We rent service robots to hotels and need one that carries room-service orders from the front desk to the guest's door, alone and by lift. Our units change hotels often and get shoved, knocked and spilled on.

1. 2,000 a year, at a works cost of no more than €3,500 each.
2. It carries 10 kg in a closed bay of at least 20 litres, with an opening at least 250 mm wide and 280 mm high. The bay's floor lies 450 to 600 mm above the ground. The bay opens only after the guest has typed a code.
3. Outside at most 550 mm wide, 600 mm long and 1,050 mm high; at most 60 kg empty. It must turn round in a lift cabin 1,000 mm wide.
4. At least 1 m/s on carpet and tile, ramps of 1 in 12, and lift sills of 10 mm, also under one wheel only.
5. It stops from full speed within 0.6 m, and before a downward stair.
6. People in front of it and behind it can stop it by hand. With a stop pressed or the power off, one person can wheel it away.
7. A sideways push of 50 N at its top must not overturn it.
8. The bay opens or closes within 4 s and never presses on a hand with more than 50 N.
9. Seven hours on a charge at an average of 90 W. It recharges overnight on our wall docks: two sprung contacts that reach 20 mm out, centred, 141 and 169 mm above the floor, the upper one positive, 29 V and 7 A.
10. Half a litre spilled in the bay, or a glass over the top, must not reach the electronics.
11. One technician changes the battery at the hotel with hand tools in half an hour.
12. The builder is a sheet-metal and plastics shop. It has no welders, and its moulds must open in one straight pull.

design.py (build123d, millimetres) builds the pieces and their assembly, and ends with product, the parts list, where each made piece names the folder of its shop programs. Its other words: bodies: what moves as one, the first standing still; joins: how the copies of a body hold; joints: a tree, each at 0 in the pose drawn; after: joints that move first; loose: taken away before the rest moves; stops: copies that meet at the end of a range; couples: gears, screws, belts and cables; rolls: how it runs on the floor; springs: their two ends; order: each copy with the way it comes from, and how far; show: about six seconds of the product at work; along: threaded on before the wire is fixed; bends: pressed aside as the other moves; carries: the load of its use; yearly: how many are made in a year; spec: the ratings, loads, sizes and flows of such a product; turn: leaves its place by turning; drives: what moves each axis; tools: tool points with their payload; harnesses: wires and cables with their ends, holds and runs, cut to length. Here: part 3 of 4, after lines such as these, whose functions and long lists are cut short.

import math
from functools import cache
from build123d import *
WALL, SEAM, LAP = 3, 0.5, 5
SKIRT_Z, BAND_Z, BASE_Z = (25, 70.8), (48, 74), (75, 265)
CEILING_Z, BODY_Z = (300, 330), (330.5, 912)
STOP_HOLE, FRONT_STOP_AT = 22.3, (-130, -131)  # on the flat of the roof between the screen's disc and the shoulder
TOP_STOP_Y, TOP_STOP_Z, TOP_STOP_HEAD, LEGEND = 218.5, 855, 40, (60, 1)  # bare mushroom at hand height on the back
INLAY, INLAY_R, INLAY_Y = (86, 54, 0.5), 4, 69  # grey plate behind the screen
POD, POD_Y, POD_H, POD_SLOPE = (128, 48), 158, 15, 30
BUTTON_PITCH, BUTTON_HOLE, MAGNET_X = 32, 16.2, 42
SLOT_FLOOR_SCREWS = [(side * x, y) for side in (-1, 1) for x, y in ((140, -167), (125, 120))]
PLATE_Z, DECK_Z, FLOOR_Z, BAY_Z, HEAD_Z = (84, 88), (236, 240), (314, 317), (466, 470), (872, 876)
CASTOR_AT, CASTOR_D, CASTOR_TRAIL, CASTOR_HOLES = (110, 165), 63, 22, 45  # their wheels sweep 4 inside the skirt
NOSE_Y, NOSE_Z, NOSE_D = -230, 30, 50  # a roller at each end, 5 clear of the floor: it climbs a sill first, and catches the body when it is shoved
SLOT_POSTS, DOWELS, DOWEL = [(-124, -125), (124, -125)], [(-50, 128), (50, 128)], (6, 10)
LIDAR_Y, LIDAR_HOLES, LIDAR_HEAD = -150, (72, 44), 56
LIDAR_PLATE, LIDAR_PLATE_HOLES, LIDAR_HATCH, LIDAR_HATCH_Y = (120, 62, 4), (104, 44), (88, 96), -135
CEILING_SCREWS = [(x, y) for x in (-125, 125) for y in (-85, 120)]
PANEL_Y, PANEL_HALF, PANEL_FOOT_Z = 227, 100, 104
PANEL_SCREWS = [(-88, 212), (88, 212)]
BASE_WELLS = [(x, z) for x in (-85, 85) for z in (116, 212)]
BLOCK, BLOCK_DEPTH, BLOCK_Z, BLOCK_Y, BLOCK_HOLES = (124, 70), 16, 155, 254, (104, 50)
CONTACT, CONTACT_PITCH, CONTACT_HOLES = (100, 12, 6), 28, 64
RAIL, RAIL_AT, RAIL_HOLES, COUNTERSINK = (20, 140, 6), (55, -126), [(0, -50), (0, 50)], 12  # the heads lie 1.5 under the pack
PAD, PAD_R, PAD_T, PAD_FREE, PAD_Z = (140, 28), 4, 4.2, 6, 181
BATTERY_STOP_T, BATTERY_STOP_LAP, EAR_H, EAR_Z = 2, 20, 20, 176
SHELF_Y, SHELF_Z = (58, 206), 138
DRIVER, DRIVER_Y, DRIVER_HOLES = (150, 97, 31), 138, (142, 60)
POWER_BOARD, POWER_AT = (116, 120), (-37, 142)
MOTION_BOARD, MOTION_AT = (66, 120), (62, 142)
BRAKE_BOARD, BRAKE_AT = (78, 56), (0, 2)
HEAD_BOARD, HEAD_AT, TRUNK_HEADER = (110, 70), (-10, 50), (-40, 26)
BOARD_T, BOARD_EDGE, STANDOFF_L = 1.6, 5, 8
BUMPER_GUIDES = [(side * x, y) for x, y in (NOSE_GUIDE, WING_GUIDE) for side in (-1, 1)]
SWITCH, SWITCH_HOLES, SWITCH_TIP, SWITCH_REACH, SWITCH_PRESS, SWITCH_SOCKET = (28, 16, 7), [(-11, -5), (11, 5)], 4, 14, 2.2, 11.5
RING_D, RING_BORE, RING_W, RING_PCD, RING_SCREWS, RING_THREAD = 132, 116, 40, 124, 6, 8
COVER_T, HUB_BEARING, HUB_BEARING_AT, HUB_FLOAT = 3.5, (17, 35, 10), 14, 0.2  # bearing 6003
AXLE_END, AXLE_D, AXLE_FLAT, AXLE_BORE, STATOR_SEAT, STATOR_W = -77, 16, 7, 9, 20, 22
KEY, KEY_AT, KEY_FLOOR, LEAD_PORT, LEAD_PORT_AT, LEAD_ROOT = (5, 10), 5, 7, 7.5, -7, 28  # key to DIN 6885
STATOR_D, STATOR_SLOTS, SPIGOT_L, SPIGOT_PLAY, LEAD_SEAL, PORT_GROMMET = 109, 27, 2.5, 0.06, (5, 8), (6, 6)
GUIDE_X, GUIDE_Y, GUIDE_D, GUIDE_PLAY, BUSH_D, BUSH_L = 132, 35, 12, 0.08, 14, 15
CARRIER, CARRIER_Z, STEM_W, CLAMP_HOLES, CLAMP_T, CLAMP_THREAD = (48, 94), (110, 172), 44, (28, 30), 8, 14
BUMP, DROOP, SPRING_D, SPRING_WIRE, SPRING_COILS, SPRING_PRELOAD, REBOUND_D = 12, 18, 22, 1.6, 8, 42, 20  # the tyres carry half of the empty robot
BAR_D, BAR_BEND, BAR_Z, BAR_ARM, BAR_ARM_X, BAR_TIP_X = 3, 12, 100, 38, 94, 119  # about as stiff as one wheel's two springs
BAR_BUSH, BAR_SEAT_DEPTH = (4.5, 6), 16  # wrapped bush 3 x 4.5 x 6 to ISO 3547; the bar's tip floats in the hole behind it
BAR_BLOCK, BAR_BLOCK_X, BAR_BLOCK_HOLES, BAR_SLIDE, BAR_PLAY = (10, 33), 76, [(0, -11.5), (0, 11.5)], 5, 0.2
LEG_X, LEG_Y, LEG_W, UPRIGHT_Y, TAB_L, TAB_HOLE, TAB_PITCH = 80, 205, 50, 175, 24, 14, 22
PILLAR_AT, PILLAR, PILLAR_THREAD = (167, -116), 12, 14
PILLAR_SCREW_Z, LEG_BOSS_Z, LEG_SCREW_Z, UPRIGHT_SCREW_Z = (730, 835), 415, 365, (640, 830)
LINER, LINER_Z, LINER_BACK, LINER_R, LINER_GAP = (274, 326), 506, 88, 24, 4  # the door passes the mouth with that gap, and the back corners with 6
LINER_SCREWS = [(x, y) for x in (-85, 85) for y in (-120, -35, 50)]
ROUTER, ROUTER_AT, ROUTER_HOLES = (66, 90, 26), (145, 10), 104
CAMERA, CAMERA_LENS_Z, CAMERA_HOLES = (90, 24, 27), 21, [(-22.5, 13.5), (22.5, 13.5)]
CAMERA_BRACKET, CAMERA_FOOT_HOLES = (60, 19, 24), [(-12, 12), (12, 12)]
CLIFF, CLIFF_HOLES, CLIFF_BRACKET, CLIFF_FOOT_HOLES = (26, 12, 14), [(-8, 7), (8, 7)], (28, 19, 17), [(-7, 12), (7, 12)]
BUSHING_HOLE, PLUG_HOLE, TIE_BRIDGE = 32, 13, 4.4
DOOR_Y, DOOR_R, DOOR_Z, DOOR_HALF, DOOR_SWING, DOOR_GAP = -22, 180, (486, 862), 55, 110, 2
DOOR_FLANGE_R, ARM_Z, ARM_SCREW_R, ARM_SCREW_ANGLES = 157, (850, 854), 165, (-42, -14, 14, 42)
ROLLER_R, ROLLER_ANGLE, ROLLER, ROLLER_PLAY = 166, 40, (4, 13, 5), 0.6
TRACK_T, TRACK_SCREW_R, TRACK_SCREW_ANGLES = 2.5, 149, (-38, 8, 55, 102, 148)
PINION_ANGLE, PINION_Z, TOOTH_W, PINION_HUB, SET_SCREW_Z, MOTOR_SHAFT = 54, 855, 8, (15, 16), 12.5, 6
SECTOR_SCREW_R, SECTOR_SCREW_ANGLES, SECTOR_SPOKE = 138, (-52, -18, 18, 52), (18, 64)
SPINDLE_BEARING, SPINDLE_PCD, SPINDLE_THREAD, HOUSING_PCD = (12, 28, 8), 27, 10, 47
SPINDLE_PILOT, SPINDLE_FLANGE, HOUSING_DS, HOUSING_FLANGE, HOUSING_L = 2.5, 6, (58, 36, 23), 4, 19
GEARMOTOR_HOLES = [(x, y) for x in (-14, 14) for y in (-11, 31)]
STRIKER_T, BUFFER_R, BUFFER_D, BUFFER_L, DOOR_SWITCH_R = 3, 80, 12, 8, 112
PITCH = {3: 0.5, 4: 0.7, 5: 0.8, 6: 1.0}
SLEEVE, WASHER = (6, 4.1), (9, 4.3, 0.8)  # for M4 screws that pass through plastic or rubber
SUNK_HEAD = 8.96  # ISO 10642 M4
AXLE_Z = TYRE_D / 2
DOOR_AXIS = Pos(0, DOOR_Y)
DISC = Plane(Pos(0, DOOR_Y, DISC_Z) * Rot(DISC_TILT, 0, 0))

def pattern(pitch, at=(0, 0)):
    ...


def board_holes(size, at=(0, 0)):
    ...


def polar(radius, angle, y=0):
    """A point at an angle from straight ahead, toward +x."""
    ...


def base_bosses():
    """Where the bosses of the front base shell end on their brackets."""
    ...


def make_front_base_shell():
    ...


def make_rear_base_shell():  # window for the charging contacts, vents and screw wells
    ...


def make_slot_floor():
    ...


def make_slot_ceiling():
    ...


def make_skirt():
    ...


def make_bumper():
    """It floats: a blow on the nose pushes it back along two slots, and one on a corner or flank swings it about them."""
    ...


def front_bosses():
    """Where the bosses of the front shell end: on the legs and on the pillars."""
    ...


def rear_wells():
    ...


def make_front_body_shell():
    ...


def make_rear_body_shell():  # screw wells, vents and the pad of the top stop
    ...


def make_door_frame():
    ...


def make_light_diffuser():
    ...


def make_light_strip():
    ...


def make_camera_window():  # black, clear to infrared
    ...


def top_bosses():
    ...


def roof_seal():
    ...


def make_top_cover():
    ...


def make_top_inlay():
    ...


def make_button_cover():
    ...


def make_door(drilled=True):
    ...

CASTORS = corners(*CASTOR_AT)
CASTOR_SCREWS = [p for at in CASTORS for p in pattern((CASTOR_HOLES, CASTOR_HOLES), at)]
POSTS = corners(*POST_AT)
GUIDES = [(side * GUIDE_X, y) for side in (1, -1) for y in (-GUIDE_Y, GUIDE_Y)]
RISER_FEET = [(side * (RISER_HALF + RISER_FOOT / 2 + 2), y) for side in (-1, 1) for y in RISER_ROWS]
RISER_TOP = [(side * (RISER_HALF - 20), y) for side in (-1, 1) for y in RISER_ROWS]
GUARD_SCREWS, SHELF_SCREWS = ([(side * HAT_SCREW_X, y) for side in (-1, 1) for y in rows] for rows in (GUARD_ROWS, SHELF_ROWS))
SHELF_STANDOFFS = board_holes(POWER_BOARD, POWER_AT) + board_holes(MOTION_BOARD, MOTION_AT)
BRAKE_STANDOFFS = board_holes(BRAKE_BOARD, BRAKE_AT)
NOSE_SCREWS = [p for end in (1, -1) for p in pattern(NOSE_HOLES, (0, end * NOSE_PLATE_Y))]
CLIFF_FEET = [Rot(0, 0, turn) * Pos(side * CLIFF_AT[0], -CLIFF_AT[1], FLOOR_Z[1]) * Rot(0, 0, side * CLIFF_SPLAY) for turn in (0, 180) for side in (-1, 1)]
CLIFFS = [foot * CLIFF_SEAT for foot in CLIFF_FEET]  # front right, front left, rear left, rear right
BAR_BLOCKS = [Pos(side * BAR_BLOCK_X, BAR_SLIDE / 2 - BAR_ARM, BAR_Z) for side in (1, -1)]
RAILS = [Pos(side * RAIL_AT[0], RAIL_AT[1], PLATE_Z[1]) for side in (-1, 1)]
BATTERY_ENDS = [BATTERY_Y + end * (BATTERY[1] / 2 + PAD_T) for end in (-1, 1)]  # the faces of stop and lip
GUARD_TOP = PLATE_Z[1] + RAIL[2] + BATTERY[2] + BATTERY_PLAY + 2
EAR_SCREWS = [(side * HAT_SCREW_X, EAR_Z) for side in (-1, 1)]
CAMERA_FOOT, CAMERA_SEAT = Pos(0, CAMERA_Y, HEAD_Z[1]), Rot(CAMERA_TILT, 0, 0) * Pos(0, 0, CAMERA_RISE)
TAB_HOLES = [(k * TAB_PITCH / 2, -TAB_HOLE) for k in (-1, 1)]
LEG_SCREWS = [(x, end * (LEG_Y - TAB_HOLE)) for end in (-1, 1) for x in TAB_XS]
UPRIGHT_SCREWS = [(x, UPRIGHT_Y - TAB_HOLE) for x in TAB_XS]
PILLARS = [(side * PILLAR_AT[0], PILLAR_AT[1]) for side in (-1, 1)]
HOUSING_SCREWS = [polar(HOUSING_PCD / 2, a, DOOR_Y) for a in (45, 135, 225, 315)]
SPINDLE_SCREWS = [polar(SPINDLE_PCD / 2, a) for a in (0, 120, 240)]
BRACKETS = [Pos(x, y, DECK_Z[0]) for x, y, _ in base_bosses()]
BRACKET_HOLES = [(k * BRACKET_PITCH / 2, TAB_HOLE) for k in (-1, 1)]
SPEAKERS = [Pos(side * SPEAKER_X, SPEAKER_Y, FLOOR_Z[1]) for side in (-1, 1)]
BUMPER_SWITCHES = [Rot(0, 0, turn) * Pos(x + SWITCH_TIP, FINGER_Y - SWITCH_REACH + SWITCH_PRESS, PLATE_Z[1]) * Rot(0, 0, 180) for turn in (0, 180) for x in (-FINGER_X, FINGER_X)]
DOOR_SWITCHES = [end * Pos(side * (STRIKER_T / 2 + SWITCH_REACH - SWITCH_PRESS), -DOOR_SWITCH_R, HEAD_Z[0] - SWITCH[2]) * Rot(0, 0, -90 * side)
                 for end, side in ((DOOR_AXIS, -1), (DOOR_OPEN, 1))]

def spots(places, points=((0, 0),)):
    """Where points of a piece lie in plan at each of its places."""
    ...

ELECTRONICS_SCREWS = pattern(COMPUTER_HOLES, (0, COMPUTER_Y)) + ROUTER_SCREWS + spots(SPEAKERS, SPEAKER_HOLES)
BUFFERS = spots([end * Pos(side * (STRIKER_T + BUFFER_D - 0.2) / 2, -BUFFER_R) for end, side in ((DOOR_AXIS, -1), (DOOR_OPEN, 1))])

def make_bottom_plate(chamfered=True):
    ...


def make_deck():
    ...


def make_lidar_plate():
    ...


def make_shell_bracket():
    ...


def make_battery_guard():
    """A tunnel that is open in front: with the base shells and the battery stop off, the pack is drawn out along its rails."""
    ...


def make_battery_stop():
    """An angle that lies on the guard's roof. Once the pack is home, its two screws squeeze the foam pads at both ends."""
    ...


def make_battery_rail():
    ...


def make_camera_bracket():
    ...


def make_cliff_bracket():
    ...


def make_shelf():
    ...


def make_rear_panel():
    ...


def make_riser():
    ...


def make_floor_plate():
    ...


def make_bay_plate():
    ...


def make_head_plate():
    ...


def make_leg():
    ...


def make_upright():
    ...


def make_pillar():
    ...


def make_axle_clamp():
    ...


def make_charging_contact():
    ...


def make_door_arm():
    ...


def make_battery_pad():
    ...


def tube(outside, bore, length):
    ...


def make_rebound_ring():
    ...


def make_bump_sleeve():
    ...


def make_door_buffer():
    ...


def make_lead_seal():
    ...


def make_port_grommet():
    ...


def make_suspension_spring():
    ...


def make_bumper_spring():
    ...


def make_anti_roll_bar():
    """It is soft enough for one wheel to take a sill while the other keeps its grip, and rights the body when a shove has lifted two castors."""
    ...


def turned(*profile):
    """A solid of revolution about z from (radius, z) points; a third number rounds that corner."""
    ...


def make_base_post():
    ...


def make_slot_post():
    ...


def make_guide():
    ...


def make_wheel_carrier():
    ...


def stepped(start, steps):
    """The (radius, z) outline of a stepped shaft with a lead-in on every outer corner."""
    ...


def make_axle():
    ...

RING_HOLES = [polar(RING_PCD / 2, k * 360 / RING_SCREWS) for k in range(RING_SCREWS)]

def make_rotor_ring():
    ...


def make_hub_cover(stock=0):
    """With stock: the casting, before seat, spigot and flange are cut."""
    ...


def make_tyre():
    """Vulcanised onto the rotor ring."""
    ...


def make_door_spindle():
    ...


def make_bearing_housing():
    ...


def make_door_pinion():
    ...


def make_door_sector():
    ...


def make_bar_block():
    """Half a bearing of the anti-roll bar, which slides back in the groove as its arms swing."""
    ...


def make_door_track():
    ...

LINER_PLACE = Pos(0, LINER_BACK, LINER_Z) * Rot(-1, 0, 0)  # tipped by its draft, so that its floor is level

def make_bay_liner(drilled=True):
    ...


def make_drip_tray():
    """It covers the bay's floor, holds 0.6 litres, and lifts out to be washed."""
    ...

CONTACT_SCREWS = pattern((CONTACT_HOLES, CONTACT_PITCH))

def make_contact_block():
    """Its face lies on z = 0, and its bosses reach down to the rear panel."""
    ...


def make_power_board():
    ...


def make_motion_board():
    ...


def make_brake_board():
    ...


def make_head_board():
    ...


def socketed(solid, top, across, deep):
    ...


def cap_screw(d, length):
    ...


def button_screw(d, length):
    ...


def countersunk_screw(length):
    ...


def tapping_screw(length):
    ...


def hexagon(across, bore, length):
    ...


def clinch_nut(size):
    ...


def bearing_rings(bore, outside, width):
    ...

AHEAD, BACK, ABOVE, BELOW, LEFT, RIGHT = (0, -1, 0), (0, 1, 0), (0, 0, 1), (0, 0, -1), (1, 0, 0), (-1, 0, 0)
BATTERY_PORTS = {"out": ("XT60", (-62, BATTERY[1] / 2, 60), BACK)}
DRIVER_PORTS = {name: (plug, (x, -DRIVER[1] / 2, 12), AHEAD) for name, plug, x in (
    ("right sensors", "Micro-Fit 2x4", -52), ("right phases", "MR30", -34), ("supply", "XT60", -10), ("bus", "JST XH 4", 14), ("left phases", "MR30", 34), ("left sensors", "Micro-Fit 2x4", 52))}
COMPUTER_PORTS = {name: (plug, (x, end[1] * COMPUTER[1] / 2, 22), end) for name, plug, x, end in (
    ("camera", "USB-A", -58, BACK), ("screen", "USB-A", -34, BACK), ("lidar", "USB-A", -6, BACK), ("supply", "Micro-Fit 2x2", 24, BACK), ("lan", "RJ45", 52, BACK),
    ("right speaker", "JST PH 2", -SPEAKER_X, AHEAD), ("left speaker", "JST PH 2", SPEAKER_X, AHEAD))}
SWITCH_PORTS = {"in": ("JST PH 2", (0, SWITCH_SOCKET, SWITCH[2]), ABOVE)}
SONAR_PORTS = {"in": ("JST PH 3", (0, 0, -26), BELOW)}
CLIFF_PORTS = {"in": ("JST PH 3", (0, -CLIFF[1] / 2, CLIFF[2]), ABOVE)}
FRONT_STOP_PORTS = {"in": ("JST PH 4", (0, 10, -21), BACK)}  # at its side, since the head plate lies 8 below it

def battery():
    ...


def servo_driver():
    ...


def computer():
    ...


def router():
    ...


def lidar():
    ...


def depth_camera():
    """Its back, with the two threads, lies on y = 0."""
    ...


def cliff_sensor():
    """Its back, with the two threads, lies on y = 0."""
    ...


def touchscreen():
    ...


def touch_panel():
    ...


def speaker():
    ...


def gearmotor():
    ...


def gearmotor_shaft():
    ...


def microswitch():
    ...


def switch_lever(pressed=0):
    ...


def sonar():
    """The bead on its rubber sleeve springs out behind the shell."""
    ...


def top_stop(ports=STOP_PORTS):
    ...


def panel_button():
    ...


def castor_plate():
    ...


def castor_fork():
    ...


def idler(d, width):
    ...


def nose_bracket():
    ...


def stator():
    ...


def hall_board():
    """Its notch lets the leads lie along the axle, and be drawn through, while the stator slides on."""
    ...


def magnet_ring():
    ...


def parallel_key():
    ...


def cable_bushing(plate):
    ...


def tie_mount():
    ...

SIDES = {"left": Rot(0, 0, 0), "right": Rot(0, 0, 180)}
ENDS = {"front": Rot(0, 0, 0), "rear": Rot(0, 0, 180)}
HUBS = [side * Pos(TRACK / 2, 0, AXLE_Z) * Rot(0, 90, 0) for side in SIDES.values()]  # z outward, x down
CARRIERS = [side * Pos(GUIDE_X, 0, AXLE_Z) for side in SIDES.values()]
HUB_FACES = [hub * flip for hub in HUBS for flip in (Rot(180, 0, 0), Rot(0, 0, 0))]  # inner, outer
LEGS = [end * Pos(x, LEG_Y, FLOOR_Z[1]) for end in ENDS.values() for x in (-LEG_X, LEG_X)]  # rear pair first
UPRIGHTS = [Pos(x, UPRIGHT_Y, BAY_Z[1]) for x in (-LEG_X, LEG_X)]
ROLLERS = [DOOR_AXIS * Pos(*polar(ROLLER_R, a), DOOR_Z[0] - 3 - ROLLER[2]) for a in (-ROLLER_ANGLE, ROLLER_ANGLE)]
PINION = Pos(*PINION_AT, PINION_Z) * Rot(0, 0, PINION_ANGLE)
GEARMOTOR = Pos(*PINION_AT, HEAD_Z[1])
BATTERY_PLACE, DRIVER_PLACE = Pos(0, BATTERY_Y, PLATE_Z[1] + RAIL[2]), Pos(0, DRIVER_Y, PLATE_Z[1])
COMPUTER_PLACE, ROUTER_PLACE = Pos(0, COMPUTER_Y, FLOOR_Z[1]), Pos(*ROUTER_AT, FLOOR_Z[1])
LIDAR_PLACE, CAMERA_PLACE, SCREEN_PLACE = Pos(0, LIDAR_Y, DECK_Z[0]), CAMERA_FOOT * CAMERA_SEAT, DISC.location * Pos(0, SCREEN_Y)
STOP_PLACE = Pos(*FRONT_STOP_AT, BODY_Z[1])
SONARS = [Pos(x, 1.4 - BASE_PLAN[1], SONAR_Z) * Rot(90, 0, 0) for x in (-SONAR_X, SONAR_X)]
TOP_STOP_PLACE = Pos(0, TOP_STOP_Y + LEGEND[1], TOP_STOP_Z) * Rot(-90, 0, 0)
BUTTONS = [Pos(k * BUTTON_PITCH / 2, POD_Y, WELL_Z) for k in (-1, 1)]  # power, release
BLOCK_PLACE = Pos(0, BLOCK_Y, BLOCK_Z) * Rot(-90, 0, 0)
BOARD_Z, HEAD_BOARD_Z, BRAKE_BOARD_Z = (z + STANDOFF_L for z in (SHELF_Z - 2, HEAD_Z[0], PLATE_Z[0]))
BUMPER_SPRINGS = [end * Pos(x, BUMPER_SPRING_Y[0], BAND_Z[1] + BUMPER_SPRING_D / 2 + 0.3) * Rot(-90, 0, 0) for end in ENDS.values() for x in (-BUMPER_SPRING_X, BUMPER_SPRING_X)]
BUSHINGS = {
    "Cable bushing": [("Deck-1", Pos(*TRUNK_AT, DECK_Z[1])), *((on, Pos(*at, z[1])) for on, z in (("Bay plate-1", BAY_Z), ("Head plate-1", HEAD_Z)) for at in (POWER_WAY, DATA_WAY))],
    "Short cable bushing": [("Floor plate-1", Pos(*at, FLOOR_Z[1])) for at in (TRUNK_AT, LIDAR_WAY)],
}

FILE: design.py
TIE_MOUNTS = {  # the cable runs along each mount's y
    "left motor": ("Bottom plate-1", Pos(46, 42, PLATE_Z[1])),
    "right motor": ("Bottom plate-1", Pos(-46, 42, PLATE_Z[1])),
    **{f"rear bumper {side}": ("Bottom plate-1", Pos(x, 213, PLATE_Z[1]) * Rot(0, 0, 90)) for side, x in (("left", 86), ("middle", 0), ("right", -86))},
    **{f"guard {where}": ("Battery guard-1", Pos(x, y, GUARD_TOP) * Rot(0, 0, turn))  # the outer two lead off sideways, clear of the battery stop's edges
       for where, x, y, turn in (("right", -82, -145, 90), ("front", 0, -155, 0), ("left", 82, -145, 90), ("rear", 0, -72, 0))},
    "shelf": ("Shelf-1", Pos(62, 68, SHELF_Z)),
    "lidar front": ("Deck-1", Pos(0, -50, DECK_Z[1])),
    "lidar rear": ("Deck-1", Pos(0, 15, DECK_Z[1])),
    **{name: ("Floor plate-1", Pos(x, y, FLOOR_Z[1])) for name, x, y in (("computer", 28, 50), ("data floor", -70, 45))},
    **{f"{side} {where}": ("Floor plate-1", Pos(way * x, y, FLOOR_Z[1]) * Rot(0, 0, turn))
       for side, way in (("left", 1), ("right", -1)) for where, x, y, turn in (("cliff fork", 95, 160, 90), ("cliff flank", 190, 90, 0), ("cliff front", 192, -30, 0))},
    **{f"{name} {where}": ("Upright-1", Pos(x - LEG_X, UPRIGHT_Y - 3, z) * Rot(90, 0, 0))
       for name, x in (("trunk", 10), ("data", -10)) for where, z in (("low", 560), ("middle", 680), ("high", 800))},
    "data top": ("Head plate-1", Pos(-125, 45, HEAD_Z[1])),
    "camera": ("Head plate-1", Pos(-145, -80, HEAD_Z[1])),
    "light": ("Head plate-1", Pos(-66, -105, HEAD_Z[1])),
    "top stop": ("Head plate-1", Pos(-24, 112, HEAD_Z[1]) * Rot(0, 0, 45)),
    "door shut": ("Head plate-1", Pos(-44, -60, HEAD_Z[1])),
    "door open": ("Head plate-1", Pos(62, 66, HEAD_Z[1]) * Rot(0, 0, 90)),
}


def from_above(points, z):
    return [Pos(x, y, z) for x, y in points]


def from_below(points, z):
    return [Pos(x, y, z) * Rot(180, 0, 0) for x, y in points]


def from_behind(points, sunk):
    return [Pos(x, y + sunk, z) * Rot(-90, 0, 0) for x, y, z in points]


def from_ahead(points, y):
    return [Pos(x, y, z) * Rot(90, 0, 0) for x, z in points]


CLINCH_NUTS = {  # by size, then by the copy that they are pressed into
    6: {"Bottom plate-1": from_above(CASTOR_SCREWS, PLATE_Z[1]), "Deck-1": from_below(RISER_FEET, DECK_Z[0]), "Riser-1": from_below(RISER_TOP, FLOOR_Z[0] - 3)},
    5: {f"{name}-{n}": [at * p for p in from_above(TAB_HOLES, 3) + from_below(TAB_HOLES, height - 3)]
        for name, places, height in (("Leg", LEGS, BAY_Z[0] - FLOOR_Z[1]), ("Upright", UPRIGHTS, HEAD_Z[0] - BAY_Z[1])) for n, at in enumerate(places, 1)},
    4: {"Rear panel-1": from_ahead(BASE_WELLS, PANEL_Y - 3), "Floor plate-1": from_below(ELECTRONICS_SCREWS, FLOOR_Z[0]),
        "Battery guard-1": from_behind([(x, BATTERY_ENDS[0], z) for x, z in EAR_SCREWS], 2),
        **{f"{name}-{n}": from_ahead([(x, z) for z in heights], y - 3)
           for name, y, heights in (("Leg", LEG_Y, [LEG_SCREW_Z]), ("Upright", UPRIGHT_Y, UPRIGHT_SCREW_Z)) for n, x in ((1, -LEG_X), (2, LEG_X))}},
}
PLASTIC_SEATS = {  # washers spread the screws' force on sector, door and bar blocks
    "sector": from_above([polar(SECTOR_SCREW_R, a, DOOR_Y) for a in SECTOR_SCREW_ANGLES], ARM_Z[1] + WALL),
    "door": from_below([polar(ARM_SCREW_R, a, DOOR_Y) for a in ARM_SCREW_ANGLES], ARM_Z[0] - WALL),
}
BAR_SEATS = from_above(spots(BAR_BLOCKS, BAR_BLOCK_HOLES), 2 * BAR_Z - PLATE_Z[1])
STANDOFFS = {"Shelf-1": from_above(SHELF_STANDOFFS, SHELF_Z - 2), "Head plate-1": from_above(board_holes(HEAD_BOARD, HEAD_AT), HEAD_Z[0]),
             "Bottom plate-1": from_above(BRAKE_STANDOFFS, PLATE_Z[0])}
SCREWS = {  # by size, then by what they fasten; all that go into metal have a nylon locking patch
    "Cap screw M6x20": {f"{side} clamp": [at * p for p in from_below(pattern(CLAMP_HOLES), -AXLE_FLAT - CLAMP_T)] for side, at in zip(SIDES, CARRIERS)},

    "Cap screw M6x16": {
        "post feet": from_below(POSTS, PLATE_Z[0]),
        "guide feet": from_below(GUIDES, PLATE_Z[0]),
        "deck": from_above(POSTS + GUIDES, DECK_Z[1]),
        "slot post feet": from_below(SLOT_POSTS, DECK_Z[0]),
        "slot post heads": from_above(SLOT_POSTS, FLOOR_Z[1]),
    },
    "Cap screw M6x12": {"riser feet": from_above(RISER_FEET, DECK_Z[1] + 3), "riser top": from_above(RISER_TOP, FLOOR_Z[1])},
    "Cap screw M4x30": {"bar": [seat * Pos(0, 0, WASHER[2]) for seat in BAR_SEATS]},
    "Cap screw M4x18": {"rollers": [at * Rot(180, 0, 0) for at in ROLLERS]},
    "Cap screw M4x10": {"liner": from_above(LINER_SCREWS, LINER_Z + WALL)},
    "Button screw M6x12": {"castors": from_below(CASTOR_SCREWS, PLATE_Z[0] - 4)},
    "Button screw M5x16": {"pillar feet": from_below(PILLARS, BAY_Z[0]), "pillar heads": from_above(PILLARS, HEAD_Z[1])},
    "Button screw M5x10": {
        "leg feet": from_below(LEG_SCREWS, FLOOR_Z[0]),
        "leg heads": from_above(LEG_SCREWS, BAY_Z[1]),
        "upright feet": from_below(UPRIGHT_SCREWS, BAY_Z[0]),
        "upright heads": from_above(UPRIGHT_SCREWS, HEAD_Z[1]),
        "spindle head": from_above([(0, DOOR_Y)], HEAD_Z[1] + 2 * SPINDLE_BEARING[2] + 1.2),
    },
    "Button screw M4x20": {"skirt": from_below([(x, end * y) for x, y in BUMPER_GUIDES for end in (1, -1)], SKIRT_Z[1] - WALL)},
    "Button screw M4x12": {"buffers": from_below(BUFFERS, HEAD_Z[0] - BUFFER_L)},
    "Button screw M4x10": {
        **{f"cover {k + 1}": [face * p for p in from_above(RING_HOLES, RING_W / 2 + COVER_T)] for k, face in enumerate(HUB_FACES)},
        "spacer feet": from_below(LINER_SCREWS, BAY_Z[0]),
        "gearmotor": from_below(spots([GEARMOTOR], GEARMOTOR_HOLES), HEAD_Z[0]),
        "spindle flange": from_below(spots([DOOR_AXIS], SPINDLE_SCREWS), ARM_Z[0]),
        "rear base shell": from_behind([(x, PANEL_Y, z) for x, z in BASE_WELLS], WALL),
        "rear body shell": from_behind(rear_wells(), WALL),
    },
    "Button screw M4x8": {
        "battery stop": from_ahead(EAR_SCREWS, BATTERY_ENDS[0] - BATTERY_STOP_T),
        "nose": from_below(NOSE_SCREWS, PLATE_Z[0] - 4),
        "panel": from_below(PANEL_SCREWS, DECK_Z[0] - 3),
        "brackets": from_below(spots(BRACKETS, BRACKET_HOLES), DECK_Z[0] - 3),
        "lidar plate": from_below(pattern(LIDAR_PLATE_HOLES, (0, LIDAR_Y)), DECK_Z[0] - LIDAR_PLATE[2]),
        "contacts": [BLOCK_PLACE * p for p in from_below(CONTACT_SCREWS, -WALL)],
        "slot floor": from_above(SLOT_FLOOR_SCREWS, DECK_Z[1] + WALL),
        "electronics": from_above(ELECTRONICS_SCREWS, FLOOR_Z[1] + 2),
        "track": from_above([polar(TRACK_SCREW_R, a, DOOR_Y) for a in TRACK_SCREW_ANGLES], BAY_Z[1] + TRACK_T),
        "housing": from_above(HOUSING_SCREWS, HEAD_Z[1] + HOUSING_FLANGE),
        **{use: [seat * Pos(0, 0, WASHER[2]) for seat in seats] for use, seats in PLASTIC_SEATS.items()},
    },
    "Button screw M4x6": {
        "guard": from_above(GUARD_SCREWS, PLATE_Z[1] + 2),
        "shelf": from_above(SHELF_SCREWS, PLATE_Z[1] + 2),
        "driver": from_above(pattern(DRIVER_HOLES, (0, DRIVER_Y)), PLATE_Z[1] + 2),
        "cliff brackets": from_above(spots(CLIFF_FEET, CLIFF_FOOT_HOLES), FLOOR_Z[1] + 2),
        "camera bracket": from_above(spots([CAMERA_FOOT], CAMERA_FOOT_HOLES), HEAD_Z[1] + 2),
    },
    "Button screw M3x12": {
        "bumper switches": from_above(spots(BUMPER_SWITCHES, SWITCH_HOLES), PLATE_Z[1] + SWITCH[2]),
        "door switches": from_below(spots(DOOR_SWITCHES, SWITCH_HOLES), HEAD_Z[0] - SWITCH[2]),
    },
    "Button screw M3x6": {
        "camera": [CAMERA_PLACE * p for p in from_behind([(x, 0, z) for x, z in CAMERA_HOLES], 2)],
        **{f"cliff sensor {n}": [at * p for p in from_behind([(x, 0, z) for x, z in CLIFF_HOLES], 2)] for n, at in enumerate(CLIFFS, 1)},
        "brake board": from_above(BRAKE_STANDOFFS, BRAKE_BOARD_Z + BOARD_T),
        "base boards": from_above(SHELF_STANDOFFS, BOARD_Z + BOARD_T),
        "head board": from_above(board_holes(HEAD_BOARD, HEAD_AT), HEAD_BOARD_Z + BOARD_T),
        "lidar": from_above(pattern(LIDAR_HOLES, (0, LIDAR_Y)), DECK_Z[0] + 2),
    },
    "Countersunk screw M4x10": {"rails": from_above(spots(RAILS, RAIL_HOLES), PLATE_Z[1] + RAIL[2] - (COUNTERSINK - SUNK_HEAD) / 2)},
    "Tapping screw": {
        "block": from_ahead(pattern(BLOCK_HOLES, (0, BLOCK_Z)), PANEL_Y - 3),
        "front base shell": from_behind(base_bosses(), 3),
        "ceiling": from_above(CEILING_SCREWS, FLOOR_Z[1]),
        "front shell low": from_behind(front_bosses()[:2], 3),
        "top cover": from_below(top_bosses(), HEAD_Z[0]),
    },
    "Long tapping screw": {"front shell high": from_behind(front_bosses()[2:], PILLAR)},
}


def screws(size, solid):
    return [place * solid for places in SCREWS[size].values() for place in places]


def clinch_nuts(size):
    return at_each([place for places in CLINCH_NUTS[size].values() for place in places], clinch_nut(size))


def at_each(places, solid):
    return [place * solid for place in places]


if __name__ == "__main__":
    hub_inner, hub_outer = bearing_rings(*HUB_BEARING)
    spindle_inner, spindle_outer = bearing_rings(*SPINDLE_BEARING)
    roller_inner, roller_outer = bearing_rings(*ROLLER)
    hub_bearings = [face * Pos(0, 0, HUB_BEARING_AT) for face in HUB_FACES]
    spindle_bearings = [Pos(0, DOOR_Y, HEAD_Z[1] + k * SPINDLE_BEARING[2]) for k in (0, 1)]
    here = Location()
    assembly = Compound(children=[
        here * make_bottom_plate(),  # Bottom plate-1
        *at_each(from_above(POSTS, PLATE_Z[1]), make_base_post()),  # Base post
        here * make_deck(),  # Deck-1
        *at_each(BRACKETS, make_shell_bracket()),  # Shell bracket
        *at_each(from_above(CASTORS, 0), castor_plate()),  # Castor plate
        *at_each(from_above(CASTORS, 0), castor_fork()),  # Castor fork
        *at_each([Pos(x, y + CASTOR_TRAIL, CASTOR_D / 2) * Rot(0, 90, 0) for x, y in CASTORS], idler(CASTOR_D, 24)),  # Castor wheel
        *at_each(ENDS.values(), nose_bracket()),  # Nose bracket
        *at_each([end * Pos(0, NOSE_Y, NOSE_Z) * Rot(0, 90, 0) for end in ENDS.values()], idler(NOSE_D, 22)),  # Nose roller
        *at_each(from_above(GUIDES, PLATE_Z[1]), make_guide()),  # Guide
        *at_each(from_above(GUIDES, PLATE_Z[1]), make_rebound_ring()),  # Rebound ring
        *at_each(from_above(GUIDES, CARRIER_Z[1] + BUMP), make_bump_sleeve()),  # Bump sleeve
        *at_each(from_above(GUIDES, CARRIER_Z[1]), make_suspension_spring()),  # Suspension spring
        *at_each(CARRIERS, make_wheel_carrier()),  # Wheel carrier
        *at_each([Pos(x, y, z) for x, y in GUIDES for z in (CARRIER_Z[0], CARRIER_Z[1] - BUSH_L)], tube(BUSH_D + 0.04, GUIDE_D, BUSH_L)),  # Guide bush
        Pos(0, 0, BAR_Z) * make_anti_roll_bar(),  # Anti-roll bar-1
        *at_each([at * Pos(-CARRIER[0] / 2, 0, BAR_Z - AXLE_Z) * Rot(0, 90, 0) for at in CARRIERS], tube(BAR_BUSH[0] + 0.04, BAR_D + 0.06, BAR_BUSH[1])),  # Bar bush
        *at_each([at * flip for flip in (Rot(0, 180, 0), Rot()) for at in BAR_BLOCKS], make_bar_block()),  # Bar block
        *at_each([at * Pos(0, 0, -AXLE_FLAT - CLAMP_T) for at in CARRIERS], make_axle_clamp()),  # Axle clamp
        *at_each(HUBS, make_axle()),  # Axle
        *at_each([hub * Pos(0, 0, AXLE_END) for hub in HUBS], make_lead_seal()),  # Lead seal
        *at_each([hub * Pos(-AXLE_BORE / 2, 0, LEAD_PORT_AT) * Rot(0, -90, 0) for hub in HUBS], make_port_grommet()),  # Port grommet
        *at_each(HUBS, parallel_key()),  # Stator key
        *at_each(HUBS, stator()),  # Hub motor stator
        *at_each([hub * Pos(0, 0, -STATOR_W / 2 - BOARD_T) for hub in HUBS], hall_board()),  # Hall and encoder board
        *at_each([face * Pos(0, 0, HUB_BEARING_AT) for face in HUB_FACES[::2]], tube(52, 42.8, 6)),  # Encoder pole ring
        *at_each(HUBS, magnet_ring()),  # Hub motor magnets
        *at_each(HUBS, make_rotor_ring()),  # Rotor ring
        *at_each([face * Pos(0, 0, RING_W / 2) for face in HUB_FACES], make_hub_cover()),  # Hub cover
        *at_each(hub_bearings, hub_inner),  # Hub bearing inner
        *at_each(hub_bearings, hub_outer),  # Hub bearing outer
        *at_each(HUBS, make_tyre()),  # Tyre
        *at_each([Pos(0, y, PAD_Z) * Rot(turn, 0, 0) for y, turn in zip(BATTERY_ENDS, (-90, 90))], make_battery_pad()),  # Battery pad
        *at_each(RAILS, make_battery_rail()),  # Battery rail
        BATTERY_PLACE * battery(),  # Battery-1
        here * make_battery_guard(),  # Battery guard-1
        here * make_battery_stop(),  # Battery stop-1
        Pos(*BRAKE_AT, BRAKE_BOARD_Z) * make_brake_board(),  # Brake board-1
        DRIVER_PLACE * servo_driver(),  # Servo driver-1
        here * make_shelf(),  # Shelf-1
        Pos(*POWER_AT, BOARD_Z) * make_power_board(),  # Power board-1
        Pos(*MOTION_AT, BOARD_Z) * make_motion_board(),  # Motion board-1
        here * make_rear_panel(),  # Rear panel-1
        BLOCK_PLACE * make_contact_block(),  # Contact block-1
        *at_each([BLOCK_PLACE * Pos(0, k * CONTACT_PITCH / 2) for k in (-1, 1)], make_charging_contact()),  # Charging contact
        *at_each([BLOCK_PLACE * p for p in from_below(CONTACT_SCREWS, 0)], tube(*SLEEVE, WALL)),  # Contact sleeve
        *at_each(BUMPER_SWITCHES + DOOR_SWITCHES, microswitch()),  # Microswitch
        *at_each(BUMPER_SWITCHES + DOOR_SWITCHES[:1], switch_lever(SWITCH_PRESS - 1)),  # Pressed switch lever
        DOOR_SWITCHES[1] * switch_lever(),  # Switch lever-1
        *at_each(ENDS.values(), make_bumper()),  # Bumper
        *at_each(BUMPER_SPRINGS, make_bumper_spring()),  # Bumper spring
        here * make_skirt(),  # Skirt-1
        here * make_front_base_shell(),  # Front base shell-1
        here * make_rear_base_shell(),  # Rear base shell-1
        *at_each(SONARS, sonar()),  # Sonar
        STOP_PLACE * top_stop(FRONT_STOP_PORTS),  # Front stop button-1
        STOP_PLACE * Pos(0, 0, -WALL - 4) * hexagon(27, 22, 4),  # Front stop nut-1
        LIDAR_PLACE * Pos(0, 0, -LIDAR_PLATE[2]) * make_lidar_plate(),  # Lidar plate-1
        LIDAR_PLACE * lidar(),  # Lidar-1
        here * make_riser(),  # Riser-1
        *at_each(from_above(DOWELS, FLOOR_Z[0] - 4), turned(*stepped(0, [DOWEL]))),  # Dowel
        *at_each(from_above(SLOT_POSTS, DECK_Z[1]), make_slot_post()),  # Slot post
        here * make_slot_floor(),  # Slot floor-1
        here * make_slot_ceiling(),  # Slot ceiling-1
        here * make_floor_plate(),  # Floor plate-1
        *at_each(CLIFF_FEET, make_cliff_bracket()),  # Cliff bracket
        *at_each(CLIFFS, cliff_sensor()),  # Cliff sensor
        *at_each(LEGS, make_leg()),  # Leg
        COMPUTER_PLACE * computer(),  # Computer-1
        ROUTER_PLACE * router(),  # Router-1
        *at_each([ROUTER_PLACE * Pos(18, y, ROUTER[2]) for y in (-30, 30)], turned((0, 0), (5, 0), (5, 22), (3.5, 95), (0, 96))),  # Aerial
        *at_each(SPEAKERS, speaker()),  # Speaker
        here * make_bay_plate(),  # Bay plate-1
        *at_each(UPRIGHTS, make_upright()),  # Upright
        *at_each(from_above(PILLARS, BAY_Z[1]), make_pillar()),  # Pillar
        Pos(0, DOOR_Y, BAY_Z[1]) * make_door_track(),  # Door track-1
        *at_each(from_above(LINER_SCREWS, BAY_Z[1]), hexagon(8, 4, LINER_Z - BAY_Z[1])),  # Liner spacer
        LINER_PLACE * make_bay_liner(),  # Bay liner-1
        Pos(0, 0, LINER_Z + WALL) * make_drip_tray(),  # Drip tray-1
        DOOR_AXIS * make_door(),  # Door-1
        Pos(0, DOOR_Y, ARM_Z[0]) * make_door_arm(),  # Door arm-1
        Pos(0, DOOR_Y, ARM_Z[1]) * make_door_sector(),  # Door sector-1
        Pos(0, DOOR_Y, ARM_Z[1]) * make_door_spindle(),  # Door spindle-1
        *at_each(PLASTIC_SEATS["sector"] + PLASTIC_SEATS["door"] + BAR_SEATS, tube(*WASHER)),  # Washer
        *at_each(ROLLERS, roller_inner),  # Roller inner
        *at_each(ROLLERS, roller_outer),  # Roller outer
        *at_each([at * Pos(0, 0, ROLLER[2]) for at in ROLLERS], tube(*SLEEVE, 3)),  # Roller spacer
        *at_each([at * Pos(0, 0, ROLLER[2] + 3 + WALL) for at in ROLLERS], hexagon(7, 4, 5)),  # Roller nut
        here * make_head_plate(),  # Head plate-1
        Pos(0, DOOR_Y, HEAD_Z[1]) * make_bearing_housing(),  # Bearing housing-1
        *at_each(spindle_bearings, spindle_inner),  # Spindle bearing inner
        *at_each(spindle_bearings, spindle_outer),  # Spindle bearing outer
        Pos(0, DOOR_Y, HEAD_Z[1] + 2 * SPINDLE_BEARING[2]) * tube(15, 5.3, 1.2),  # Spindle washer-1
        GEARMOTOR * gearmotor(),  # Door gearmotor-1
        GEARMOTOR * Rot(0, 0, PINION_ANGLE) * gearmotor_shaft(),  # Gearmotor shaft-1
        PINION * make_door_pinion(),  # Door pinion-1
        PINION * Pos(0, -3.5 - MOTOR_SHAFT / 2, SET_SCREW_Z) * Rot(90, 0, 0) * socketed(turned((0, -4), (1.1, -4), (1.5, -3.6), (1.5, 0), (0, 0)), 0, 1.5, 1.5),  # Set screw-1
        *at_each(from_below(BUFFERS, HEAD_Z[0]), make_door_buffer()),  # Door buffer
        *at_each(from_below(BUFFERS, HEAD_Z[0]), tube(*SLEEVE, BUFFER_L)),  # Buffer sleeve
        Pos(*HEAD_AT, HEAD_BOARD_Z) * make_head_board(),  # Head board-1
        CAMERA_FOOT * make_camera_bracket(),  # Camera bracket-1
        CAMERA_PLACE * depth_camera(),  # Depth camera-1
        here * make_front_body_shell(),  # Front body shell-1
        here * make_rear_body_shell(),  # Rear body shell-1
        here * make_door_frame(),  # Door frame-1
        here * make_light_diffuser(),  # Light diffuser-1
        here * make_light_strip(),  # Light strip-1
        here * make_top_cover(),  # Top cover-1
        here * roof_seal(),  # Roof seal-1
        here * make_camera_window(),  # Camera window-1
        SCREEN_PLACE * touchscreen(),  # Touchscreen-1
        SCREEN_PLACE * touch_panel(),  # Touch panel-1
        DISC.location * Pos(0, INLAY_Y, -INLAY[2]) * make_top_inlay(),  # Top inlay-1
        TOP_STOP_PLACE * top_stop(),  # Top stop button-1
        TOP_STOP_PLACE * Pos(0, 0, -LEGEND[1]) * tube(LEGEND[0], STOP_HOLE, LEGEND[1]),  # Top stop collar-1
        TOP_STOP_PLACE * Pos(0, 0, -LEGEND[1] - WALL - 4) * hexagon(27, 22, 4),  # Top stop nut-1
        BUTTONS[0] * panel_button(),  # Power button-1
        BUTTONS[1] * panel_button(),  # Release button-1
        *at_each([at * Pos(0, 0, -WALL - 3) for at in BUTTONS], hexagon(19, 16, 3)),  # Button nut
        Pos(0, POD_Y, BODY_Z[1]) * make_button_cover(),  # Button cover-1
        *at_each([Pos(x, POD_Y, BODY_Z[1] + z) for z in (-1.5, 0) for x in (-MAGNET_X, MAGNET_X)], turned((0, 0), (2.5, 0), (2.5, 1.5), (0, 1.5))),  # Magnet
        *at_each([at for _, at in BUSHINGS["Cable bushing"]], cable_bushing(DECK_Z[1] - DECK_Z[0])),  # Cable bushing
        *at_each([at for _, at in BUSHINGS["Short cable bushing"]], cable_bushing(FLOOR_Z[1] - FLOOR_Z[0])),  # Short cable bushing
        *at_each([at for _, at in TIE_MOUNTS.values()], tie_mount()),  # Tie mount
        *at_each([at for places in STANDOFFS.values() for at in places], tube(4.2, 3, STANDOFF_L)),  # Standoff
        *clinch_nuts(6),  # Clinch nut M6
        *clinch_nuts(5),  # Clinch nut M5
        *clinch_nuts(4),  # Clinch nut M4
        *screws("Cap screw M6x20", cap_screw(6, 20)),  # Cap screw M6x20
        *screws("Cap screw M6x16", cap_screw(6, 16)),  # Cap screw M6x16
        *screws("Cap screw M6x12", cap_screw(6, 12)),  # Cap screw M6x12
        *screws("Cap screw M4x30", cap_screw(4, 30)),  # Cap screw M4x30
        *screws("Cap screw M4x18", cap_screw(4, 18)),  # Cap screw M4x18
        *screws("Cap screw M4x10", cap_screw(4, 10)),  # Cap screw M4x10
        *screws("Button screw M6x12", button_screw(6, 12)),  # Button screw M6x12
        *screws("Button screw M5x16", button_screw(5, 16)),  # Button screw M5x16
        *screws("Button screw M5x10", button_screw(5, 10)),  # Button screw M5x10
        *screws("Button screw M4x20", button_screw(4, 20)),  # Button screw M4x20
        *screws("Button screw M4x12", button_screw(4, 12)),  # Button screw M4x12
        *screws("Button screw M4x10", button_screw(4, 10)),  # Button screw M4x10
        *screws("Button screw M4x8", button_screw(4, 8)),  # Button screw M4x8
        *screws("Button screw M4x6", button_screw(4, 6)),  # Button screw M4x6
        *screws("Button screw M3x12", button_screw(3, 12)),  # Button screw M3x12
        *screws("Button screw M3x6", button_screw(3, 6)),  # Button screw M3x6
        *screws("Countersunk screw M4x10", countersunk_screw(10)),  # Countersunk screw M4x10
        *screws("Tapping screw", tapping_screw(13)),  # Tapping screw
        *screws("Long tapping screw", tapping_screw(25)),  # Long tapping screw
    ])


# ======== Product


def copies(name, *numbers):
    return [f"{name}-{n}" for n in numbers]


def one(*names):
    return [f"{name}-1" for name in names]


def screw_copies(use):
    size = next(size for size, uses in SCREWS.items() if use in uses)
    first = sum(len(SCREWS[size][earlier]) for earlier in list(SCREWS[size])[:list(SCREWS[size]).index(use)])
    return copies(size, *range(first + 1, first + len(SCREWS[size][use]) + 1)), SCREWS[size][use][0]


def point(place, at=(0, 0, 0)):
    return [round(v, 2) + 0 for v in (place * Pos(*at)).position]


def heading(place, way):
    return [round(v, 4) + 0 for v in (place * Pos(*way)).position - place.position]


def put(names, way=None, travel=40):
    names = [names] if isinstance(names, str) else names
    return {"put": names, "from": list(way), "travel": travel} if way else {"put": names}


def fasten(use, travel=27):
    names, place = screw_copies(use)
    return put(names, heading(place, ABOVE), travel)


def group(name, *steps):
    return {"group": name, "steps": list(steps)}


def mounts_on(copy):
    return [f"Tie mount-{k + 1}" for k, (on, _) in enumerate(TIE_MOUNTS.values()) if on == copy]


def bushings_in(copy):
    return [f"{name}-{k + 1}" for name, seats in BUSHINGS.items() for k, (on, _) in enumerate(seats) if on == copy]


NUT_SEATS = [(f"Clinch nut M{size}-{n}", on, place) for size, hosts in CLINCH_NUTS.items()
             for n, (on, place) in enumerate(((on, place) for on, places in hosts.items() for place in places), 1)]


def with_nuts(copy):
    """A sheet piece, and its clinch nuts side by side."""
    nuts = [(name, tuple(heading(place, ABOVE))) for name, on, place in NUT_SEATS if on == copy]
    return [put(copy), *(put([name for name, way in nuts if way == side], side, 20) for side in sorted({way for _, way in nuts}))]


def made(material, finish, *names):
    return {name: {"folder": name.lower().replace(" ", "_").replace("-", "_"), "material": material, "finish": finish} for name in names}


def bought(what, material, finish, grams, **more):
    return {"bought": what, "material": material, "finish": finish, "grams": grams, **more}


def thread(male, d, pitch, z0, z1, at=(0, 0)):
    return {"male": male, "d": d, "pitch": pitch, "from": [*at, z0], "to": [*at, z1]}


def back_threads(places):
    return [{"male": False, "d": 3, "pitch": PITCH[3], "from": [x, 0, z], "to": [x, -6, z]} for x, z in places]

def drive_unit_steps(side, n):
    """A hub motor is built round its axle, on a fixture that guides the rotor over the stator, and then clamped into its carrier."""
    out, inward = (LEFT, RIGHT) if side == "left" else (RIGHT, LEFT)
    inner, outer = 2 * n - 1, 2 * n
    bearing = lambda k: [f"Hub bearing inner-{k}", f"Hub bearing outer-{k}"]
    return [
        group(f"{side} inner cover", put(f"Hub cover-{inner}"), put(bearing(inner), out), put(f"Encoder pole ring-{n}", out)),
        group(f"{side} outer cover", put(f"Hub cover-{outer}"), put(bearing(outer), inward)),
        group(f"{side} rotor", put(f"Rotor ring-{n}"), {"put": [f"Tyre-{n}"], "in_place": "poured"}, put(f"Hub motor magnets-{n}", out, 50)),  # the tyre is moulded on
        group(f"{side} carrier", put(f"Wheel carrier-{n}"), put(copies("Guide bush", 4 * n - 3, 4 * n - 1), BELOW, 60), put(copies("Guide bush", 4 * n - 2, 4 * n), ABOVE),
              put(f"Bar bush-{n}", inward)),
        group(f"{side} drive", put(f"Axle-{n}"), put([f"Stator key-{n}", f"Port grommet-{n}"], BELOW), put([f"Hub motor stator-{n}", f"Hall and encoder board-{n}"], out, 60),
              put(f"Lead seal-{n}", inward), put(f"@{side} inner cover", inward, 90), put(f"@{side} rotor", out, 70), fasten(f"cover {inner}"), put(f"@{side} outer cover", out), fasten(f"cover {outer}"),
              put(f"@{side} carrier", ABOVE, 100), put(f"Axle clamp-{n}", BELOW, 80), fasten(f"{side} clamp")),
    ]


LEVERS = [*copies("Pressed switch lever", 1, 2, 3, 4, 5), "Switch lever-1"]  # the bumpers and the shut door hold theirs in


def switch(n):
    return [f"Microswitch-{n}", LEVERS[n - 1]]


# ======== Wiring

TRUNK_PINS = ("+12V_HEAD", "+24V_SW", "STOP_MID", "STOP_OK", "CANH", "GND", "GND", "PWR_ON", "RELEASE", "CANL")
COMPUTER_PINS = ("+12V_HOST", "+12V_ROUTER", "CANH", "GND", "GND", "CANL")
LINK_PINS = ("+5V", "GND", "CANH", "CANL", "DRIVE_EN", "STOP_SENSE", "BAT_SENSE", "DOCK_SENSE", "PRECHARGE_EN", "STOP_OK")
BUS_PINS = ("CANH", "CANL", "GND", "STOP_OK")
COIL_PINS = ("+24V_BRAKE", "BRAKE_COIL")
FRONT_STOP_PINS = ("STOP_MID", "STOP_OK", "STOP_SENSE", "GND")
FRONT_PINS = ("+5V", "SONAR_R", "GND", "+5V", "SONAR_L", "GND", "BUMP_R", "GND", "BUMP_L", "GND")
CLIFF_PINS = {side: ("+5V", f"CLIFF_F{letter}", "GND", "+5V", f"CLIFF_R{letter}", "GND") for side, letter in zip(SIDES, "LR")}
REAR_PINS = ("REAR_L", "GND", "REAR_R", "GND")
DOOR_MOTOR_PINS = ("DOOR_A", "+3V3", "ENC_A", "ENC_B", "GND", "DOOR_B")
DOOR_SWITCH_PINS = ("DOOR_SHUT", "GND", "DOOR_OPEN", "GND")
LIGHT_PINS = ("+5V", "LIGHT_DATA", "GND")
BUTTON_PINS = ("PWR_ON", "GND", "+24V_SW", "STOP_MID", "TOP_SENSE", "GND", "RELEASE", "GND")
SCREEN_PINS = ("+12V_HEAD", "GND")
DRIVER_PHASES = ("DRIVER_U", "V", "DRIVER_W")
MOTOR_PHASES, MOTOR_SENSORS = ("U", "V", "W"), ("5V", "0V", "HALL_U", "HALL_V", "HALL_W", "A", "B", "NTC")
COLOURS = ("brown", "orange", "yellow", "violet", "blue", "grey", "white", "pink", "brown", "green", "white")
LABEL = {"keyed": "printed label on plug and socket"}


def header(board_name, ref, **more):
    return {"board": f"{board_name} board-1", "ref": ref, **more}


def plug(copy, place, port, **more):
    by, at, out = port
    return {"on": copy, "by": by, "at": point(place, at), "out": heading(place, out), "row": heading(place, BACK if out[0] else LEFT), **more}


def host(port, **more):
    return plug("Computer-1", COMPUTER_PLACE, COMPUTER_PORTS[port], **more)


def covered(cover, *via):
    return {"via": list(via), "cover": cover}


def ties(bundle, *names):
    """Ties on the named mounts round a bundle of that diameter."""
    return {name: {"tie": f"Tie mount-{list(TIE_MOUNTS).index(name) + 1}", "at": point(TIE_MOUNTS[name][1], (0, 0, TIE_BRIDGE + bundle / 2)),
                   "along": heading(TIE_MOUNTS[name][1], BACK)} for name in names}


def wires(start, nets, end, size, amps, pins=None):
    """The given pins of one end, or all of them, to the other end's pins in turn."""
    colour = lambda pin, net: "black" if net == "GND" else "red" if net[0] == "+" or net in ("BAT", "DRIVE", "CHARGE") else COLOURS[pin - 1]
    return [[nets[pin - 1], f"{start}.{pin}", f"{end}.{k}", f"{size} {colour(pin, nets[pin - 1])}", amps] for k, pin in enumerate(pins or range(1, len(nets) + 1), 1)]


def can_pair(start, end, high, low):
    return [{"kind": "2x0.22 twisted-pair CAN cable", "d": 3, "from": start, "to": end, "cores": [["CANH", *high, "yellow", 0.05], ["CANL", *low, "green", 0.05]]}]


def motor_nets(side, nets=MOTOR_PHASES):
    return [f"{side.upper()}_{net}" for net in nets]


def motor_lead(side, n):
    hub, hold, x = HUBS[n - 1], f"{side} motor", 1 if side == "left" else -1
    return {
        "name": f"{side.title()} motor lead", "after": "Servo driver-1",  # plugged in then; it is threaded through the axle when the stator goes on
        "ends": {"stator": {"on": f"Hub motor stator-{n}", "by": "lead", "at": point(hub, (-LEAD_ROOT, 0, LEAD_PORT_AT)), "out": BELOW},
                 "phases": header("Brake", f"J{2 * n}", fitted_in_place=True, **LABEL),
                 "sensors": plug("Servo driver-1", DRIVER_PLACE, DRIVER_PORTS[f"{side} sensors"], fitted_in_place=True)},
        "holds": {"seal": {"by": f"Lead seal-{n}", "at": point(hub, (0, 0, AXLE_END + LEAD_SEAL[1] / 2)), "along": LEFT}, **ties(5.2, hold)},
        "runs": [covered("sleeve", "stator", 91, point(hub, (-7, 0, LEAD_PORT_AT)), point(hub, (0, 0, LEAD_PORT_AT - 9)), "seal", 115, point(hub, (-20, 0, AXLE_END - 52)), hold),
                 [hold, 135, [x * 46, 62, 112], [x * 42, 36, 134], [x * 22, 12, 136], "phases"], [hold, 46, "sensors"]],
        "wires": wires("stator", motor_nets(side), "phases", "AWG18 PTFE", 6.5) + wires("stator", motor_nets(side, MOTOR_PHASES + MOTOR_SENSORS), "sensors", "AWG28 PTFE", 0.05, range(4, 12)),
    }


def phase_link(side, n):
    x = 1 if side == "left" else -1
    return {
        "name": f"{side.title()} phase link", "after": "Servo driver-1",
        "ends": {"board": header("Brake", f"J{2 * n + 1}", **LABEL), "driver": plug("Servo driver-1", DRIVER_PLACE, DRIVER_PORTS[f"{side} phases"], **LABEL)},
        "runs": [["board", 85, [x * 22, 36, 126], [x * 32, 58, 104], "driver"]],
        "wires": wires("board", motor_nets(side, DRIVER_PHASES), "driver", "AWG18 silicone", 6.5),
    }


def cliff_lead(side, n):
    x, front, rear = (1, 2, 3) if side == "left" else (-1, 1, 4)
    fork, flank, ahead = (f"{side} cliff {where}" for where in ("fork", "flank", "front"))
    length, way, turn = (285, [7, 140], 150) if side == "left" else (310, [-6, 129], 118)  # beside the trunk, in both bushings
    return {
        "name": f"{side.title()} cliff lead", "after": "Computer-1",
        "ends": {"board": header("Motion", f"J{4 + n}", **LABEL),
                 **{end: plug(f"Cliff sensor-{k}", CLIFFS[k - 1], CLIFF_PORTS["in"], **LABEL) for end, k in (("front", front), ("rear", rear))}},
        "holds": ties(3.4, fork) | ties(2.2, flank, ahead),
        "runs": [covered("tape", "board", length, [*way, 238], [*way, 320], [x * 45, turn, 332], fork),
                 covered("twisted", fork, 115, [x * 150, 140, 350], "rear"),
                 covered("twisted", fork, 148, [x * 165, 150, 324], flank, 122, ahead, 115, [x * 176, -90, 352], "front")],
        "wires": [w for end, pins in (("front", (1, 2, 3)), ("rear", (4, 5, 6))) for w in wires("board", CLIFF_PINS[side], end, "AWG26", 0.04, pins)],
    }


# Rails
#   BAT        24 V  15 A   battery, behind its BMS and 25 A fuse; Battery lead to the power board
#   CHARGE     29 V   7 A   dock contacts; Charge lead, ideal diode, 10 A fuse, battery; off the dock a bleeder holds the contacts at 0 V
#   DRIVE      24 V  12.5 A BAT through a 15 A fuse and relay K1, after a switched precharge; Drive lead to the servo driver
#   +24V       24 V   2.5 A BAT through a 5 A fuse; feeds both converters, which the power button starts and a pack under 21 V stops
#   +24V_SW    24 V   1 A   +24V through a 2 A fuse and switch Q2; head board with the door bridge, and its own 5 V for the light strip
#   STOP_OK    24 V   0.1 A +24V_SW through top stop and front stop; by wire, either stop makes the driver brake and keeps the door from closing
#   HOLD       24 V  0.02 A STOP_OK, held up for the 0.8 s of braking; after 1 s a timer drops K1, which cuts the driver off
#   +24V_BRAKE 24 V  0.07 A +24V through a 0.5 A fuse; 0.1 s after K1, the brake relays take the motors off the driver and short them
#   +12V       12 V   3.5 A 5 A converter U1, through a fuse each: computer 20 W with lidar 2.5 W, camera 2 W and speakers 7 W (4 A), router 4 W (1 A), touchscreen 6 W (1.5 A)
#   +5V         5 V   0.3 A converter U2, through a 1 A fuse; motion board, sonars, cliff sensors
# Consumers
#   hub motors: servo driver, by phase links, brake board and motor leads; Hall sensors, encoders, thermistors: by the motor leads
#   servo driver: orders and the stop line by the Driver bus; brake relays: power board, by the Brake coil lead
#   sonars, bumper switches: motion board, by the Front harness and the Rear bumper lead; cliff sensors: motion board, by the cliff leads; front stop: power board, by the Trunk
#   tilt sensor: on the motion board, which sets the driver's ramp by the Driver bus
#   door motor and encoder, door switches, light strip, buttons, top stop: head board, by their own leads; the Trunk joins it to the power board
#   release button: while it is held, it pulls the brake relays in by wire through the Trunk, also with a stop pressed or the robot off
#   lidar, depth camera, touchscreen: computer, by USB; router: by LAN; speakers: the computer's amplifier
HARNESSES = [
    *(lead(side, n) for lead in (motor_lead, phase_link, cliff_lead) for side, n in zip(SIDES, (1, 2))),
    {"name": "Brake coil lead", "after": "@shelf",
     "ends": {"power": header("Power", "J8"), "brake": header("Brake", "J1")},
     "runs": [covered("twisted", "power", 148, [8, 85, 178], [2, 35, 150], "brake")],
     "wires": wires("power", COIL_PINS, "brake", "AWG26", 0.07)},
    {"name": "Battery lead", "after": "@shelf",
     "ends": {"board": header("Power", "J1", keyed="male header"), "pack": plug("Battery-1", BATTERY_PLACE, BATTERY_PORTS["out"], after="@body rear", **LABEL)},
     "runs": [["board", 175, [-74, 70, 200], [-64, 0, 155], "pack"]],
     "wires": wires("board", ("GND", "BAT"), "pack", "AWG14 silicone", 15)},
    {"name": "Drive lead", "after": "Servo driver-1",
     "ends": {"board": header("Power", "J2", after="@shelf", keyed="female header"), "driver": plug("Servo driver-1", DRIVER_PLACE, DRIVER_PORTS["supply"], **LABEL)},
     "runs": [["board", 190, [-10, 72, 198], [-10, 38, 150], [-10, 48, 106], "driver"]],
     "wires": wires("board", ("GND", "DRIVE"), "driver", "AWG14 silicone", 12.5)},
    {"name": "Driver bus", "after": "Servo driver-1",
     "ends": {"board": header("Motion", "J2", after="@shelf"), "driver": plug("Servo driver-1", DRIVER_PLACE, DRIVER_PORTS["bus"])},
     "runs": [covered("twisted", "board", 150, [38, 70, 172], [22, 46, 138], [14, 58, 104], "driver")],
     "wires": wires("board", BUS_PINS, "driver", "AWG26", 0.05)},
    {"name": "Board link", "after": "@shelf",
     "ends": {"power": header("Power", "J7"), "motion": header("Motion", "J1")},
     "runs": [["power", 90, [22, 175, 190], "motion"]],
     "wires": wires("power", LINK_PINS, "motion", "AWG26", 0.3)},
    {"name": "Rear bumper lead", "after": "Servo driver-1",
     "ends": {"board": header("Motion", "J4", after="@shelf"),
              **{side: plug(f"Microswitch-{n}", BUMPER_SWITCHES[n - 1], SWITCH_PORTS["in"], **LABEL) for side, n in zip(SIDES, (3, 4))}},
     "holds": ties(2, "rear bumper left", "rear bumper middle", "rear bumper right"),
     "runs": [covered("twisted", "board", 120, [78, 206, 168], [72, 214, 138], [66, 214, 106], "rear bumper left", 90, [130, 198, 108], "left"),
              covered("twisted", "board", 145, [72, 206, 168], [58, 214, 138], [36, 213, 100], "rear bumper middle", 88, "rear bumper right", 95, [-134, 196, 108], "right")],
     "wires": wires("board", REAR_PINS, "left", "AWG26", 0.01, (1, 2)) + wires("board", REAR_PINS, "right", "AWG26", 0.01, (3, 4))},
    {"name": "Front harness", "after": "@shelf",
     "ends": {"motion": header("Motion", "J3"),
              **{f"sonar {n}": plug(f"Sonar-{n}", SONARS[n - 1], SONAR_PORTS["in"], **LABEL) for n in (1, 2)},
              **{f"switch {n}": plug(f"Microswitch-{n}", BUMPER_SWITCHES[n - 1], SWITCH_PORTS["in"], **LABEL) for n in (1, 2)}},
     "holds": ties(4.3, "shelf", "guard rear") | ties(3.4, "guard front") | ties(2, "guard right", "guard left"),
     "runs": [["motion", 75, [78, 86, 175], [72, 80, 165], "shelf"],
              covered("tape", "shelf", 180, "guard rear", 86, "guard front"),
              *(covered("twisted", "guard front", 125, [x * 20, -184, 214], [x * 48, -198, 214], [x * 30, -204, 222], f"sonar {n}") for x, n in ((-1, 1), (1, 2))),
              *(covered("twisted", "guard rear", 125, f"guard {side}", 165, [x * 110, -148, 206], [x * 140, -170, 170], f"switch {n}") for side, x, n in (("right", -1, 1), ("left", 1, 2)))],
     "wires": [w for end, pins in (("sonar 1", (1, 2, 3)), ("sonar 2", (4, 5, 6)), ("switch 1", (7, 8)), ("switch 2", (9, 10))) for w in wires("motion", FRONT_PINS, end, "AWG26", 0.02, pins)]},
    {"name": "Charge lead", "after": "Charging contact-1",
     "ends": {"board": header("Power", "J3", after="@deck"),
              **{pole: {"on": f"Charging contact-{n}", "by": "ring M4", "at": point(BLOCK_PLACE, (CONTACT_HOLES / 2, k * CONTACT_PITCH / 2, -WALL)), "out": RIGHT, "row": AHEAD}
                 for pole, n, k in (("plus", 1, -1), ("minus", 2, 1))}},
     "holds": {"fork": {"at": [-10, 224, 163], "along": [-0.4, -1, 0.3]}},
     "runs": [["plus", 45, "fork"], ["minus", 51, "fork"], covered("sleeve", "fork", 120, [-55, 185, 192], "board")],
     "wires": [w for pole, pin in (("minus", 1), ("plus", 2)) for w in wires("board", ("GND", "CHARGE"), pole, "AWG18 silicone", 7, [pin])]},
